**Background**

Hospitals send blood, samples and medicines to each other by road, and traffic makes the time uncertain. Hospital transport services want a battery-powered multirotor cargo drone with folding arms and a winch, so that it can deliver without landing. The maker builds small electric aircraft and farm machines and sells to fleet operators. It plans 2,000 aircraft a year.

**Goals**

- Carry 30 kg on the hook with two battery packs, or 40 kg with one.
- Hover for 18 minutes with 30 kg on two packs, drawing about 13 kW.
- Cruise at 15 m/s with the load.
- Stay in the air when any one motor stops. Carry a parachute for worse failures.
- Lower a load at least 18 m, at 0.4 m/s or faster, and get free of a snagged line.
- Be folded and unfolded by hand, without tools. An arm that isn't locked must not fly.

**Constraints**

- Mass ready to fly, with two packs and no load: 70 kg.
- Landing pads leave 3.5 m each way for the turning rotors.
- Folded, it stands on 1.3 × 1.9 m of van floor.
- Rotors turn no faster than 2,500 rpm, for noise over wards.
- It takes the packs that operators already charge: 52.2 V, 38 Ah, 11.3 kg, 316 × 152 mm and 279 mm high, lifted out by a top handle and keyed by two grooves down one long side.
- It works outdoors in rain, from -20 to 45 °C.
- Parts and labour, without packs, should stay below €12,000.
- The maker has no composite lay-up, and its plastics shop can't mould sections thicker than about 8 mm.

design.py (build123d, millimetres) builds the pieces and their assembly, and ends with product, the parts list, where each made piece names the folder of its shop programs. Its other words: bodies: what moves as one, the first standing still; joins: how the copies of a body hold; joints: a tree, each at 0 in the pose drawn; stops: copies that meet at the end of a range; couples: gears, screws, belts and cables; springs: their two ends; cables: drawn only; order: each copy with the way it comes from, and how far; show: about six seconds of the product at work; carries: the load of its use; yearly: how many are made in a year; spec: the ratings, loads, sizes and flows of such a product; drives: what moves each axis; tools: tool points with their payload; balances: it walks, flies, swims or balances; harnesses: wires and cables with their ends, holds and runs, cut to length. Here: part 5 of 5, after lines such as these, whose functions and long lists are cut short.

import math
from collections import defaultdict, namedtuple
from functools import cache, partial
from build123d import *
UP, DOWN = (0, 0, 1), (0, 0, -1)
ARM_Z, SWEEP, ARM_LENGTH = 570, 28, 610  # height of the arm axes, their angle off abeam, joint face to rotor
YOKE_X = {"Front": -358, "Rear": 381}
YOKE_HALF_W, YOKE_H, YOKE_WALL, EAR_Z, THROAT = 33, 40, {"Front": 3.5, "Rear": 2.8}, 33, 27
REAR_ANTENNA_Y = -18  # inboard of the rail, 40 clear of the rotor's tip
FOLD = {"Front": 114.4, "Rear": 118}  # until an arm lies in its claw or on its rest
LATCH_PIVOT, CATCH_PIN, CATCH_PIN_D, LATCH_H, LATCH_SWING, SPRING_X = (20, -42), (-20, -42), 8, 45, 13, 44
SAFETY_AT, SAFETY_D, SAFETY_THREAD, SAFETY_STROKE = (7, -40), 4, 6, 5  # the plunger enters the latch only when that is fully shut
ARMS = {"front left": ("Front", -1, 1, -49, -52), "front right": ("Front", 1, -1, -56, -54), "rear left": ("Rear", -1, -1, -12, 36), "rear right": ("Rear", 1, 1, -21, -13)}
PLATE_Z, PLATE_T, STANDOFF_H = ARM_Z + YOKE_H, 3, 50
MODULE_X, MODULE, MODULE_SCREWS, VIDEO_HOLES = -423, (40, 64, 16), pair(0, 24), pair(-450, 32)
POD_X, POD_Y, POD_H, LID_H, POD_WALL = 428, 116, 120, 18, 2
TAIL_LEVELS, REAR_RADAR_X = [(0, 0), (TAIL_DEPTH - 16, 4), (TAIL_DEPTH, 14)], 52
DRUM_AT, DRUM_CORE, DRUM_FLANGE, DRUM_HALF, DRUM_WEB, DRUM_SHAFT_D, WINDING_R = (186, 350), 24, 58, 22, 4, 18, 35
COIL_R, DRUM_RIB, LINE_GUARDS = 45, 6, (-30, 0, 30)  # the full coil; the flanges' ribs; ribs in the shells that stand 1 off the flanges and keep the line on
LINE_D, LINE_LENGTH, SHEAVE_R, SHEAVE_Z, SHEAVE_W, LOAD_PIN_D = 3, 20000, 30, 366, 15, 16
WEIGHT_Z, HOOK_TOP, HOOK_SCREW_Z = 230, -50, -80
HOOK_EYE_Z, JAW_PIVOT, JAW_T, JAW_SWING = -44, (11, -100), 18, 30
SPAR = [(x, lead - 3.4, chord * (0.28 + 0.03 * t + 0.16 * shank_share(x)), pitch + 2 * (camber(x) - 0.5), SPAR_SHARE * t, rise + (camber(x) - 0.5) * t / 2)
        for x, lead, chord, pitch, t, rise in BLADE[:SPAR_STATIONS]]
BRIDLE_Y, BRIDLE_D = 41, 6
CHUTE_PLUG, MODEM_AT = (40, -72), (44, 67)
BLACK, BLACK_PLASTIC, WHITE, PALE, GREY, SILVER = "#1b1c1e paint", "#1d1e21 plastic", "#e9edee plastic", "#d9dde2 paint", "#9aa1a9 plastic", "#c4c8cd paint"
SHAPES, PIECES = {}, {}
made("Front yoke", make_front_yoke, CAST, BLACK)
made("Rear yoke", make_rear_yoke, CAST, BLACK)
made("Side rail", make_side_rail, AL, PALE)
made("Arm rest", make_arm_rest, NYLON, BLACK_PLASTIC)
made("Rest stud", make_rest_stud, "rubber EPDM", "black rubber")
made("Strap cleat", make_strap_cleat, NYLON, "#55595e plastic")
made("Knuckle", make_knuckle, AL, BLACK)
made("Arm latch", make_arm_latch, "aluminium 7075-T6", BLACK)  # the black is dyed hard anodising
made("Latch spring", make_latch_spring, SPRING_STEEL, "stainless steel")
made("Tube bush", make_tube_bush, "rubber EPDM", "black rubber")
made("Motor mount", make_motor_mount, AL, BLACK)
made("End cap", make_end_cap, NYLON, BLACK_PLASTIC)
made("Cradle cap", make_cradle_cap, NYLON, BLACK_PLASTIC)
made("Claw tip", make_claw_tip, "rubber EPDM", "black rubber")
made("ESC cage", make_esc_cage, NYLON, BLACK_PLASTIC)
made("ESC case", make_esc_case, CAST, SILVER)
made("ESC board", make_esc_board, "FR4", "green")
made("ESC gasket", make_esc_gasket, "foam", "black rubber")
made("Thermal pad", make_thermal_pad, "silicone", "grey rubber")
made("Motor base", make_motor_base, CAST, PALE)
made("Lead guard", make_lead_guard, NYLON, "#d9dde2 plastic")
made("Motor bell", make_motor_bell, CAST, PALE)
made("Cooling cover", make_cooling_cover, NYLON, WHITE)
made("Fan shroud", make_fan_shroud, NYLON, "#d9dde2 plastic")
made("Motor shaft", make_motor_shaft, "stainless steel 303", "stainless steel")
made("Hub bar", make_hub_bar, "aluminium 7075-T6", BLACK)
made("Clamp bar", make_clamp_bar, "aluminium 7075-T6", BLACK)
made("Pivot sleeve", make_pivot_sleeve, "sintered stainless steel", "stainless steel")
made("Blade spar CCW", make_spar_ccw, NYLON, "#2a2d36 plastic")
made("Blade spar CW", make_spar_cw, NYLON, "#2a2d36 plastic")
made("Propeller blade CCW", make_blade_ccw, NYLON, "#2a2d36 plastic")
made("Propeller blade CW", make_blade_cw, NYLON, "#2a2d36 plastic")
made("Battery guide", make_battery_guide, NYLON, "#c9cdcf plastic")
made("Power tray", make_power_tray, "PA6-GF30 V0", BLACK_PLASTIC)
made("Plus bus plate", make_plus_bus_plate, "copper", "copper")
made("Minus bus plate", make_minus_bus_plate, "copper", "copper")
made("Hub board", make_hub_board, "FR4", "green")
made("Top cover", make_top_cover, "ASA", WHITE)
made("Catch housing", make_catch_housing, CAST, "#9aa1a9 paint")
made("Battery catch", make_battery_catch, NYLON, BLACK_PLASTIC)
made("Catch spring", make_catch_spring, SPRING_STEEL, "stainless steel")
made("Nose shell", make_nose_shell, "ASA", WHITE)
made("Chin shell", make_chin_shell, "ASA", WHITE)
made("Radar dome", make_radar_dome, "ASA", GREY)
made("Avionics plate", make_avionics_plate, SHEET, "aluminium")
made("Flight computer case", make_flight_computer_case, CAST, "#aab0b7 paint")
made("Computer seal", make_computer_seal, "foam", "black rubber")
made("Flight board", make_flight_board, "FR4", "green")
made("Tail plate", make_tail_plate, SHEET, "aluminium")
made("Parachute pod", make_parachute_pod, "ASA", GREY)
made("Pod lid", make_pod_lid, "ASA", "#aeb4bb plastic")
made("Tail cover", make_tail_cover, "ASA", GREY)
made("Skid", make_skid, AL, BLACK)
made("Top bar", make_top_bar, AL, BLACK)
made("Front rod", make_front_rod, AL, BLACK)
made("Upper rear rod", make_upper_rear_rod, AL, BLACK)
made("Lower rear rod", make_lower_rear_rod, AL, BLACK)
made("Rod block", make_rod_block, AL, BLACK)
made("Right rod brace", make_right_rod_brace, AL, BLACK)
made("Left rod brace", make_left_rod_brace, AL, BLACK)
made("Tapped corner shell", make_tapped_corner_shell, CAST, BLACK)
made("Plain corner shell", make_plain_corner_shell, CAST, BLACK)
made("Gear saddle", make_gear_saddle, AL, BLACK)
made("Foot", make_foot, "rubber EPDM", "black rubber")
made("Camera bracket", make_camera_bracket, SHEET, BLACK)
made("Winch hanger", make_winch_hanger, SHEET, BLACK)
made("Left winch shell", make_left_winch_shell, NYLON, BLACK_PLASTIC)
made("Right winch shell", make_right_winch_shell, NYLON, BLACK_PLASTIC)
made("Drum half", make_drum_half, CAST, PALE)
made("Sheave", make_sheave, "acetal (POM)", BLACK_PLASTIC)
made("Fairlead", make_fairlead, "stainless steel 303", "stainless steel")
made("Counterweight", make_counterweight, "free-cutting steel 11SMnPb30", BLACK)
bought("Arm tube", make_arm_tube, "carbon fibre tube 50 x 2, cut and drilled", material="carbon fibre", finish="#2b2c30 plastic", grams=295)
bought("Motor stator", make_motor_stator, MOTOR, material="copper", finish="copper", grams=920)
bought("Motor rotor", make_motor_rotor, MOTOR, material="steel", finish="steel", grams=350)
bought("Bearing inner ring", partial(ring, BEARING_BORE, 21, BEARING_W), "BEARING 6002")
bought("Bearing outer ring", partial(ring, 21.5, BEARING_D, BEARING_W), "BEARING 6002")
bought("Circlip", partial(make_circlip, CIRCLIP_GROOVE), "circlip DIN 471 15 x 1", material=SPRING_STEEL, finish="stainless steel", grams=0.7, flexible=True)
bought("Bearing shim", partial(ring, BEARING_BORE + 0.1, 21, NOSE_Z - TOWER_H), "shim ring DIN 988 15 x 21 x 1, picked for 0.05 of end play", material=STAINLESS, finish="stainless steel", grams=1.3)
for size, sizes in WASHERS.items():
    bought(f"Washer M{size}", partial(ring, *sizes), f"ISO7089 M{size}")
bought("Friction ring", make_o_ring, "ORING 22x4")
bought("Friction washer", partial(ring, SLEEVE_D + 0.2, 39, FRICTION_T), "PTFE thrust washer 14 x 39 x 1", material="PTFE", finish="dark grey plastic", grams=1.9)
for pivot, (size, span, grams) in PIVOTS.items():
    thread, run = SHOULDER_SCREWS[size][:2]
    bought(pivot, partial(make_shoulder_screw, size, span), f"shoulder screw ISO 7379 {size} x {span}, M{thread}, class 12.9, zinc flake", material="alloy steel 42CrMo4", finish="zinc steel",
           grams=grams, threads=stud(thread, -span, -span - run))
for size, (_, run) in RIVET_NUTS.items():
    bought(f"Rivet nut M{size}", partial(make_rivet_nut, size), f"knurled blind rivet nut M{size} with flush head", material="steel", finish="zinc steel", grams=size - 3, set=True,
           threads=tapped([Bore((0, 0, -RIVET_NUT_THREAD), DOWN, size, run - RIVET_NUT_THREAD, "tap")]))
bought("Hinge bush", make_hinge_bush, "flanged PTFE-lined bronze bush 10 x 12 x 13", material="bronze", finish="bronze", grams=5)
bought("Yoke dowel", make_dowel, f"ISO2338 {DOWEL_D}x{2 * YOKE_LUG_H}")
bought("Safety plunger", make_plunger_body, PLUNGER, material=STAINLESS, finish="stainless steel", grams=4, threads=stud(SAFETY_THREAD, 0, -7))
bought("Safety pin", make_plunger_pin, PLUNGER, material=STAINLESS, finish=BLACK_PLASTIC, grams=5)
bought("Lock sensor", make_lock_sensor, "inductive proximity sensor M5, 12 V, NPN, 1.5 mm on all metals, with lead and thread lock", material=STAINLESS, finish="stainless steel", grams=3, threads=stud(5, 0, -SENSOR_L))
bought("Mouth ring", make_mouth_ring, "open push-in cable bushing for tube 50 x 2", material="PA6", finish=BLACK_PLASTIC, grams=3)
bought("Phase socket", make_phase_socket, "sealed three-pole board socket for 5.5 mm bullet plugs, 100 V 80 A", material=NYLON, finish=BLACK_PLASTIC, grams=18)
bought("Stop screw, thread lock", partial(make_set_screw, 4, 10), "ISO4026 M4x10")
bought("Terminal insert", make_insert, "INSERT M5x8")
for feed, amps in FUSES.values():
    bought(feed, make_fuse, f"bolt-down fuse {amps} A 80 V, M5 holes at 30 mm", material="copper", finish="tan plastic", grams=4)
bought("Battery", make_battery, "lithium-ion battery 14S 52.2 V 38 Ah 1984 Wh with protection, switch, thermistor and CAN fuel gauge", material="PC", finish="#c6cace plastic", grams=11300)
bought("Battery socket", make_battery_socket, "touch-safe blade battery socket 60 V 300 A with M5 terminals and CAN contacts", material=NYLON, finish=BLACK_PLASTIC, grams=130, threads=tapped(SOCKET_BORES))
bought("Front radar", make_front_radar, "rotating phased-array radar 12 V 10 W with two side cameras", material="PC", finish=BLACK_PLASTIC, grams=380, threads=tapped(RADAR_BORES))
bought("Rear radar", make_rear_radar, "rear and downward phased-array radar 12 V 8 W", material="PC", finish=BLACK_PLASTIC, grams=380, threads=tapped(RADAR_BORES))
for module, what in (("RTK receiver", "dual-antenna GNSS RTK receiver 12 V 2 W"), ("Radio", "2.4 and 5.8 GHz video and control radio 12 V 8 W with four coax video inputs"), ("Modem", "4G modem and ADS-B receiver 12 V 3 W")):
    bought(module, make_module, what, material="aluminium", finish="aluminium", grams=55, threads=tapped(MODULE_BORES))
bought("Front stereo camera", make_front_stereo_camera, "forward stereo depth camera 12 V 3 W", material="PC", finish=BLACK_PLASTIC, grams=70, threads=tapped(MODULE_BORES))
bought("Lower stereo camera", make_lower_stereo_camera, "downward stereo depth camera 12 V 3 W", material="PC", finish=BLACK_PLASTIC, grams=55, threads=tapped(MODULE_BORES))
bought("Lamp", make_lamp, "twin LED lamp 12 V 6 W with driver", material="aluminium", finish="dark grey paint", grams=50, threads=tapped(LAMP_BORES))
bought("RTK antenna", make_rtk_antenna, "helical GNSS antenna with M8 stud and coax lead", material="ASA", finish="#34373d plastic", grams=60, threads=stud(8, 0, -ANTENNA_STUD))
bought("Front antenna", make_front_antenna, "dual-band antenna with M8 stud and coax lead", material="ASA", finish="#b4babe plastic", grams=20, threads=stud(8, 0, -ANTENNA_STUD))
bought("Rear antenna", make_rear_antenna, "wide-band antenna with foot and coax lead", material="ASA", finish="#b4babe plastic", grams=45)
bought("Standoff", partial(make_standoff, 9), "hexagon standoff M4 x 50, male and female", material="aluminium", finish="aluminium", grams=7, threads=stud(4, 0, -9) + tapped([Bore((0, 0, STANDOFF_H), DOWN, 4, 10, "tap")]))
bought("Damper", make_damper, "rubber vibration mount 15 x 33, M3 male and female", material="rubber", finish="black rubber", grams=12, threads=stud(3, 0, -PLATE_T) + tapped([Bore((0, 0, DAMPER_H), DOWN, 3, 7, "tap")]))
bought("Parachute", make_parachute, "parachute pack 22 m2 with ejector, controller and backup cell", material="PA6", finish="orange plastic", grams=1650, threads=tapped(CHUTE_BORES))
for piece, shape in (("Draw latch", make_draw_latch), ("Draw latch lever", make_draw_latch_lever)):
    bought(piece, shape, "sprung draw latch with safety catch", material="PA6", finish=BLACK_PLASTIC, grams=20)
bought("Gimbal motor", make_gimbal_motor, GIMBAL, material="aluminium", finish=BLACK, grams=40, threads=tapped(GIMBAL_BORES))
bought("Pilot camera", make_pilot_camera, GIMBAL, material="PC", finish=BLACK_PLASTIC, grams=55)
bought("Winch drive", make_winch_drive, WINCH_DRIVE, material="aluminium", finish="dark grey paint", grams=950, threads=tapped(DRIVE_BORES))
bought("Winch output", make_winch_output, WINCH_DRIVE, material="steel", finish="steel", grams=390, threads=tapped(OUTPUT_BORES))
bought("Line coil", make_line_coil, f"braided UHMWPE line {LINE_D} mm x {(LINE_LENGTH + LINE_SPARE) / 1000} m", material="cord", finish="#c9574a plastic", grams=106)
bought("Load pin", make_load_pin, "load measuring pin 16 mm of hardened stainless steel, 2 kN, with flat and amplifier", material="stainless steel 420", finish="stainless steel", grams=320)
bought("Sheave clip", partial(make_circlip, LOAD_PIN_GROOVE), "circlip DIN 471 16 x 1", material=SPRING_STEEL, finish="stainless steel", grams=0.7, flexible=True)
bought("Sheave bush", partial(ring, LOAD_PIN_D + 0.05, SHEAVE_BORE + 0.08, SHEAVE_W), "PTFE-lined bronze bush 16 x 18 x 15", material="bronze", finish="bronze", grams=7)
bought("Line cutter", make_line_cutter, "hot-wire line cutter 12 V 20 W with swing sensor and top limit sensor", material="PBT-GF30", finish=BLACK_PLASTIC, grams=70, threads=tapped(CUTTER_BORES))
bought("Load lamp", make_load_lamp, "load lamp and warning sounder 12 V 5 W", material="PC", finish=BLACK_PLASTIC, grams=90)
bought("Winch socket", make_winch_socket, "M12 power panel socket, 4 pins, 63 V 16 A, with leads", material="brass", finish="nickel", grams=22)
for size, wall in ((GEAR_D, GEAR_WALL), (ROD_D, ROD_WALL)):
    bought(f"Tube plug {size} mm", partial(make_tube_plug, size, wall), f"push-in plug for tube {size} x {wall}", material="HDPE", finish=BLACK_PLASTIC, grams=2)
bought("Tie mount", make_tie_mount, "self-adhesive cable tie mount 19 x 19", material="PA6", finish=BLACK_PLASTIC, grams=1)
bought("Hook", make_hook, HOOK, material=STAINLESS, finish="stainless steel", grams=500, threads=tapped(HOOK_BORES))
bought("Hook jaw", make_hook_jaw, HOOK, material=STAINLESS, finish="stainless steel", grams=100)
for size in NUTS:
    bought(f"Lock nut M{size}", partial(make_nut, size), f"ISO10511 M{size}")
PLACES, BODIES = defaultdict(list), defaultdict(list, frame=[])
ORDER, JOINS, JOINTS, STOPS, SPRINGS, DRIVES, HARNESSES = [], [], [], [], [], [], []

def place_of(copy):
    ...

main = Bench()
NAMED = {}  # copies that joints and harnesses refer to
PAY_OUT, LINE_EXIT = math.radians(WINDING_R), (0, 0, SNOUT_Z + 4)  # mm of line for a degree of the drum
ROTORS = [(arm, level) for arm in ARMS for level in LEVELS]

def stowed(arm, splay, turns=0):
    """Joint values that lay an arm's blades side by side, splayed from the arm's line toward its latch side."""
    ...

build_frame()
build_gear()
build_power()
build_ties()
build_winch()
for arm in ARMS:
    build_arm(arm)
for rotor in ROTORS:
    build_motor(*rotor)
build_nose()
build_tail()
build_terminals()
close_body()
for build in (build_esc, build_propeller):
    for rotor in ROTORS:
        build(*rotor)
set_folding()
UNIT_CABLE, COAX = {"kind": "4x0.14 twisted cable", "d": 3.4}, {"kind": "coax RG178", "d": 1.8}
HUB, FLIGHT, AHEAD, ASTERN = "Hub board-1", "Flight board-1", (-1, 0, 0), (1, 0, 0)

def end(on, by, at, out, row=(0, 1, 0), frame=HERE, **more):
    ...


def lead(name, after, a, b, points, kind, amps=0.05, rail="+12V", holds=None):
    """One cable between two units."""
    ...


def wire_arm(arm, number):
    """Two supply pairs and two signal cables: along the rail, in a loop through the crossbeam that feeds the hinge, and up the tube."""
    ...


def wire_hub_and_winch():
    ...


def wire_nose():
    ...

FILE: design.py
def wire_tail():
    x, low = POD_X + REAR_RADAR_X, PLATE_Z - MODULE[2]
    lead("modem lead", "@tail deck", end("Rear radar-1", "JST GH 4", (x, 42, 562), (0, 1, 0), ASTERN), end("Modem-1", "JST GH 4", (x, 72, low), DOWN, ASTERN), [], UNIT_CABLE, 0.25)
    lead("parachute lead", "Parachute-1", end("Rear radar-1", "JST GH 4", (x - 6, -42, 570), (0, -1, 0), ASTERN),
         end("Parachute-1", "JST GH 4", (POD_X + CHUTE_PLUG[0], CHUTE_PLUG[1], PLATE_Z + PLATE_T + POD_WALL), DOWN, ASTERN), [], UNIT_CABLE, 0.1)
    for hand, k in (("left", -1), ("right", 1)):
        antenna = NAMED["rear antenna", k]
        lead(f"{hand} rear antenna lead", "@tail deck", end(antenna, "lead", (0, REAR_ANTENNA_Y - 14.8, -16), (0, -1, 0), ASTERN, place_of(antenna)), end("Modem-1", "SMA", (450, MODEM_AT[1] + 9 * k, low), DOWN, keyed="by length"),
             [(324, k * 80, 526), (340, k * 30, 526), "beam", (420, k * 12, 532), (432, k * 8, 552), (446, 34, 558)], COAX,
             holds={"beam": {"by": "tape", "on": "Rear yoke-1", "at": (YOKE_X["Rear"], k * 18, ARM_Z - YOKE_H - 1), "along": ASTERN}})


for number, arm in enumerate(ARMS, 1):
    wire_arm(arm, number)
wire_hub_and_winch()
wire_nose()
wire_tail()


def running(turns):
    return {f"{arm} {level} rotor": 360 * turns for arm, level in ROTORS}


def bridle(y):
    """A leg of the parachute's bridle: it loops round the rear crossbeam, which takes the opening shock."""
    x, reach, top, low = YOKE_X["Rear"], YOKE_HALF_W + 5, PLATE_Z + PLATE_T + POD_WALL, ARM_Z - YOKE_H - 4
    stops = [(-reach, top, DOWN), (-reach, low + 12, DOWN), (12 - reach, low, ASTERN), (reach - 12, low, ASTERN), (reach, low + 12, UP), (reach, top, UP)]
    return {"d": BRIDLE_D, "finish": BLACK_PLASTIC, "through": [["frame", (x + dx, y, z), heading] for dx, z, heading in stops]}


def copies(piece):
    shape = SHAPES[piece]()
    return [place * shape for place in PLACES[piece]]


if __name__ == "__main__":
    assembly = Compound(children=[
        *copies("Front yoke"),  # Front yoke
        *copies("Rear yoke"),  # Rear yoke
        *copies("Side rail"),  # Side rail
        *copies("Arm rest"),  # Arm rest
        *copies("Rest stud"),  # Rest stud
        *copies("Strap cleat"),  # Strap cleat
        *copies("Knuckle"),  # Knuckle
        *copies("Arm latch"),  # Arm latch
        *copies("Latch spring"),  # Latch spring
        *copies("Tube bush"),  # Tube bush
        *copies("Motor mount"),  # Motor mount
        *copies("End cap"),  # End cap
        *copies("Cradle cap"),  # Cradle cap
        *copies("Claw tip"),  # Claw tip
        *copies("ESC cage"),  # ESC cage
        *copies("ESC case"),  # ESC case
        *copies("ESC board"),  # ESC board
        *copies("ESC gasket"),  # ESC gasket
        *copies("Thermal pad"),  # Thermal pad
        *copies("Motor base"),  # Motor base
        *copies("Lead guard"),  # Lead guard
        *copies("Motor bell"),  # Motor bell
        *copies("Cooling cover"),  # Cooling cover
        *copies("Fan shroud"),  # Fan shroud
        *copies("Motor shaft"),  # Motor shaft
        *copies("Hub bar"),  # Hub bar
        *copies("Clamp bar"),  # Clamp bar
        *copies("Pivot sleeve"),  # Pivot sleeve
        *copies("Blade spar CCW"),  # Blade spar CCW
        *copies("Blade spar CW"),  # Blade spar CW
        *copies("Propeller blade CCW"),  # Propeller blade CCW
        *copies("Propeller blade CW"),  # Propeller blade CW
        *copies("Battery guide"),  # Battery guide
        *copies("Power tray"),  # Power tray
        *copies("Plus bus plate"),  # Plus bus plate
        *copies("Minus bus plate"),  # Minus bus plate
        *copies("Hub board"),  # Hub board
        *copies("Top cover"),  # Top cover
        *copies("Catch housing"),  # Catch housing
        *copies("Battery catch"),  # Battery catch
        *copies("Catch spring"),  # Catch spring
        *copies("Nose shell"),  # Nose shell
        *copies("Chin shell"),  # Chin shell
        *copies("Radar dome"),  # Radar dome
        *copies("Avionics plate"),  # Avionics plate
        *copies("Flight computer case"),  # Flight computer case
        *copies("Computer seal"),  # Computer seal
        *copies("Flight board"),  # Flight board
        *copies("Tail plate"),  # Tail plate
        *copies("Parachute pod"),  # Parachute pod
        *copies("Pod lid"),  # Pod lid
        *copies("Tail cover"),  # Tail cover
        *copies("Skid"),  # Skid
        *copies("Top bar"),  # Top bar
        *copies("Front rod"),  # Front rod
        *copies("Upper rear rod"),  # Upper rear rod
        *copies("Lower rear rod"),  # Lower rear rod
        *copies("Rod block"),  # Rod block
        *copies("Right rod brace"),  # Right rod brace
        *copies("Left rod brace"),  # Left rod brace
        *copies("Tapped corner shell"),  # Tapped corner shell
        *copies("Plain corner shell"),  # Plain corner shell
        *copies("Gear saddle"),  # Gear saddle
        *copies("Foot"),  # Foot
        *copies("Camera bracket"),  # Camera bracket
        *copies("Winch hanger"),  # Winch hanger
        *copies("Left winch shell"),  # Left winch shell
        *copies("Right winch shell"),  # Right winch shell
        *copies("Drum half"),  # Drum half
        *copies("Sheave"),  # Sheave
        *copies("Fairlead"),  # Fairlead
        *copies("Counterweight"),  # Counterweight
        *copies("Arm tube"),  # Arm tube
        *copies("Motor stator"),  # Motor stator
        *copies("Motor rotor"),  # Motor rotor
        *copies("Bearing inner ring"),  # Bearing inner ring
        *copies("Bearing outer ring"),  # Bearing outer ring
        *copies("Circlip"),  # Circlip
        *copies("Bearing shim"),  # Bearing shim
        *copies("Washer M5"),  # Washer M5
        *copies("Washer M6"),  # Washer M6
        *copies("Washer M8"),  # Washer M8
        *copies("Friction ring"),  # Friction ring
        *copies("Friction washer"),  # Friction washer
        *copies("Hinge screw"),  # Hinge screw
        *copies("Catch pin"),  # Catch pin
        *copies("Latch pin"),  # Latch pin
        *copies("Rivet nut M4"),  # Rivet nut M4
        *copies("Rivet nut M5"),  # Rivet nut M5
        *copies("Hinge bush"),  # Hinge bush
        *copies("Yoke dowel"),  # Yoke dowel
        *copies("Safety plunger"),  # Safety plunger
        *copies("Safety pin"),  # Safety pin
        *copies("Lock sensor"),  # Lock sensor
        *copies("Mouth ring"),  # Mouth ring
        *copies("Phase socket"),  # Phase socket
        *copies("Stop screw, thread lock"),  # Stop screw, thread lock
        *copies("Terminal insert"),  # Terminal insert
        *copies("Hub feed fuse"),  # Hub feed fuse
        *copies("Feed fuse"),  # Feed fuse
        *copies("Battery"),  # Battery
        *copies("Battery socket"),  # Battery socket
        *copies("Front radar"),  # Front radar
        *copies("Rear radar"),  # Rear radar
        *copies("RTK receiver"),  # RTK receiver
        *copies("Radio"),  # Radio
        *copies("Modem"),  # Modem
        *copies("Front stereo camera"),  # Front stereo camera
        *copies("Lower stereo camera"),  # Lower stereo camera
        *copies("Lamp"),  # Lamp
        *copies("RTK antenna"),  # RTK antenna
        *copies("Front antenna"),  # Front antenna
        *copies("Rear antenna"),  # Rear antenna
        *copies("Standoff"),  # Standoff
        *copies("Damper"),  # Damper
        *copies("Parachute"),  # Parachute
        *copies("Draw latch"),  # Draw latch
        *copies("Draw latch lever"),  # Draw latch lever
        *copies("Gimbal motor"),  # Gimbal motor
        *copies("Pilot camera"),  # Pilot camera
        *copies("Winch drive"),  # Winch drive
        *copies("Winch output"),  # Winch output
        *copies("Line coil"),  # Line coil
        *copies("Load pin"),  # Load pin
        *copies("Sheave clip"),  # Sheave clip
        *copies("Sheave bush"),  # Sheave bush
        *copies("Line cutter"),  # Line cutter
        *copies("Load lamp"),  # Load lamp
        *copies("Winch socket"),  # Winch socket
        *copies("Tube plug 25 mm"),  # Tube plug 25 mm
        *copies("Tube plug 20 mm"),  # Tube plug 20 mm
        *copies("Tie mount"),  # Tie mount
        *copies("Hook"),  # Hook
        *copies("Hook jaw"),  # Hook jaw
        *copies("Lock nut M4"),  # Lock nut M4
        *copies("Lock nut M5"),  # Lock nut M5
        *copies("Lock nut M6"),  # Lock nut M6
        *copies("Lock nut M8"),  # Lock nut M8
        *copies("Cap screw M5x14, thread lock"),  # Cap screw M5x14, thread lock
        *copies("Button screw M4x12, thread lock"),  # Button screw M4x12, thread lock
        *copies("Cap screw M4x35, thread lock"),  # Cap screw M4x35, thread lock
        *copies("Cap screw M5x12, thread lock"),  # Cap screw M5x12, thread lock
        *copies("Cap screw M5x40"),  # Cap screw M5x40
        *copies("Cap screw M5x16, thread lock"),  # Cap screw M5x16, thread lock
        *copies("Cap screw M5x60"),  # Cap screw M5x60
        *copies("Button screw M3x8, thread lock"),  # Button screw M3x8, thread lock
        *copies("Tapping screw 3.5x13"),  # Tapping screw 3.5x13
        *copies("Cap screw M5x10, thread lock"),  # Cap screw M5x10, thread lock
        *copies("Cap screw M5x8, thread lock"),  # Cap screw M5x8, thread lock
        *copies("Cap screw M4x16, thread lock"),  # Cap screw M4x16, thread lock
        *copies("Cap screw M4x14"),  # Cap screw M4x14
        *copies("Tapping screw 4.8x16"),  # Tapping screw 4.8x16
        *copies("Cap screw M5x18, thread lock"),  # Cap screw M5x18, thread lock
        *copies("Button screw M4x6, thread lock"),  # Button screw M4x6, thread lock
        *copies("Cap screw M5x100"),  # Cap screw M5x100
        *copies("Cap screw M3x20, thread lock"),  # Cap screw M3x20, thread lock
        *copies("Button screw M3x6, thread lock"),  # Button screw M3x6, thread lock
        *copies("Button screw M4x10, thread lock"),  # Button screw M4x10, thread lock
        *copies("Tapping screw 2.9x9.5"),  # Tapping screw 2.9x9.5
        *copies("Button screw M4x8, thread lock"),  # Button screw M4x8, thread lock
        *copies("Cap screw M4x20, thread lock"),  # Cap screw M4x20, thread lock
        *copies("Tapping screw 3.5x22"),  # Tapping screw 3.5x22
        *copies("Cap screw M8x35, thread lock"),  # Cap screw M8x35, thread lock
    ])

product = {
    "name": "Coaxial cargo drone with folding arms and winch",
    "yearly": 2000,
    "pieces": PIECES, "bodies": dict(BODIES), "joins": JOINS, "joints": JOINTS, "stops": STOPS, "springs": SPRINGS, "drives": DRIVES, "order": ORDER, "harnesses": HARNESSES,
    "couples": [{"follows": "line", "drive": "winch", "ratio": PAY_OUT, "drum": "Line coil-1"}],
    #   Three phase leads with bullet plugs from each motor; no encoder or brake.
    #   Winch drive (10 A, AWG14 behind a 15 A fuse on the bus plate) with its own driver, encoder and power-off brake; it feeds the load pin, line cutter and load lamp with 12 V.
    # 12 V: 7.5 A fuse, AWG16 -> two 75 V 5 A converters on the hub board, each behind a 2 A fuse. The flight computer runs on either.
    #   Main, 2.4 A -> nose link -> flight board -> radio, receiver, radar, stereo cameras.
    #   Second, 2.4 A -> aux link -> lamps, gimbal; 2 A fuse -> tail link -> rear radar, modem, parachute; the hub's controller and the four lock sensors.
    # Motor bus (CAN, 500 kbit/s): flight board -> hub board -> controllers. It carries the order to brake all motors, from the remote's stop or from the parachute.
    #   If it fails, the hub's controller takes the throttles from the other bus and sends each controller pulses on a core of its own.
    # Equipment bus (CAN, 500 kbit/s): nose units, hub controller (locks, bus voltage), both packs' fuel gauges, winch and tail.
    # Video: a coax from the pilot's camera, each stereo camera and the radar's cameras to the radio.
    "cables": [{"d": LINE_D, "finish": "#c9574a plastic", "through": [
        ["frame", (DRUM_AT[0], 0, DRUM_AT[1] + COIL_R), (-1, 0, 0)], ["frame", (SHEAVE_R, 0, SHEAVE_Z + SHEAVE_R), (-1, 0, 0)],
        ["frame", (0, 0, SHEAVE_Z), DOWN], ["frame", LINE_EXIT, DOWN], ["hook", (0, 0, WEIGHT_Z + HOOK_EYE_Z + 8), DOWN]]}, *map(bridle, (-BRIDLE_Y, BRIDLE_Y))],
    "tools": [{"on": "Hook-1", "at": (0, 0, WEIGHT_Z - 131), "payload_kg": 30}],
    "carries": [{"on": ["Sheave-1"], "newtons": 392}],
    "balances": True,
    "show": [
        {"move": running(2) | {"camera tilt": -90}, "seconds": 1.2, "steady": True},
        {"move": running(4) | {"winch": 125, "sheave": 146}, "seconds": 1.2, "steady": True},
        {"move": running(4.5) | {"hook jaw": JAW_SWING}, "seconds": 0.3, "steady": True},
        {"move": running(6) | {"winch": 0, "sheave": 0, "hook jaw": 0, "camera tilt": 0}, "seconds": 0.9, "steady": True},
        {"move": {f"{arm} safety": SAFETY_STROKE for arm in ARMS}, "seconds": 0.2},
        {"move": {joint: value for arm in ARMS for joint, value in (stowed(arm, 70 * ("rear" in arm), 6) | {f"{arm} latch": LATCH_SWING}).items()}, "seconds": 0.8},
        {"move": {f"rear {hand} fold": FOLD["Rear"] for hand in ("left", "right")}, "seconds": 0.9},
        {"move": stowed("rear left", 15, 6) | stowed("rear right", 15, 6), "seconds": 0.3},
        {"move": {f"front {hand} fold": FOLD["Front"] for hand in ("left", "right")}, "seconds": 0.9}],
    "spec": {"grams": 70000, "volts": 52.2, "watts": 13000, "run_hours": 0.3, "use": "aircraft, outdoor", "celsius": [-20, 45], "rpm": 2500,
             "loads": [{"on": "Motor mount-1", "newtons": 430, "way": UP}]},  # one pair of rotors at full power
}
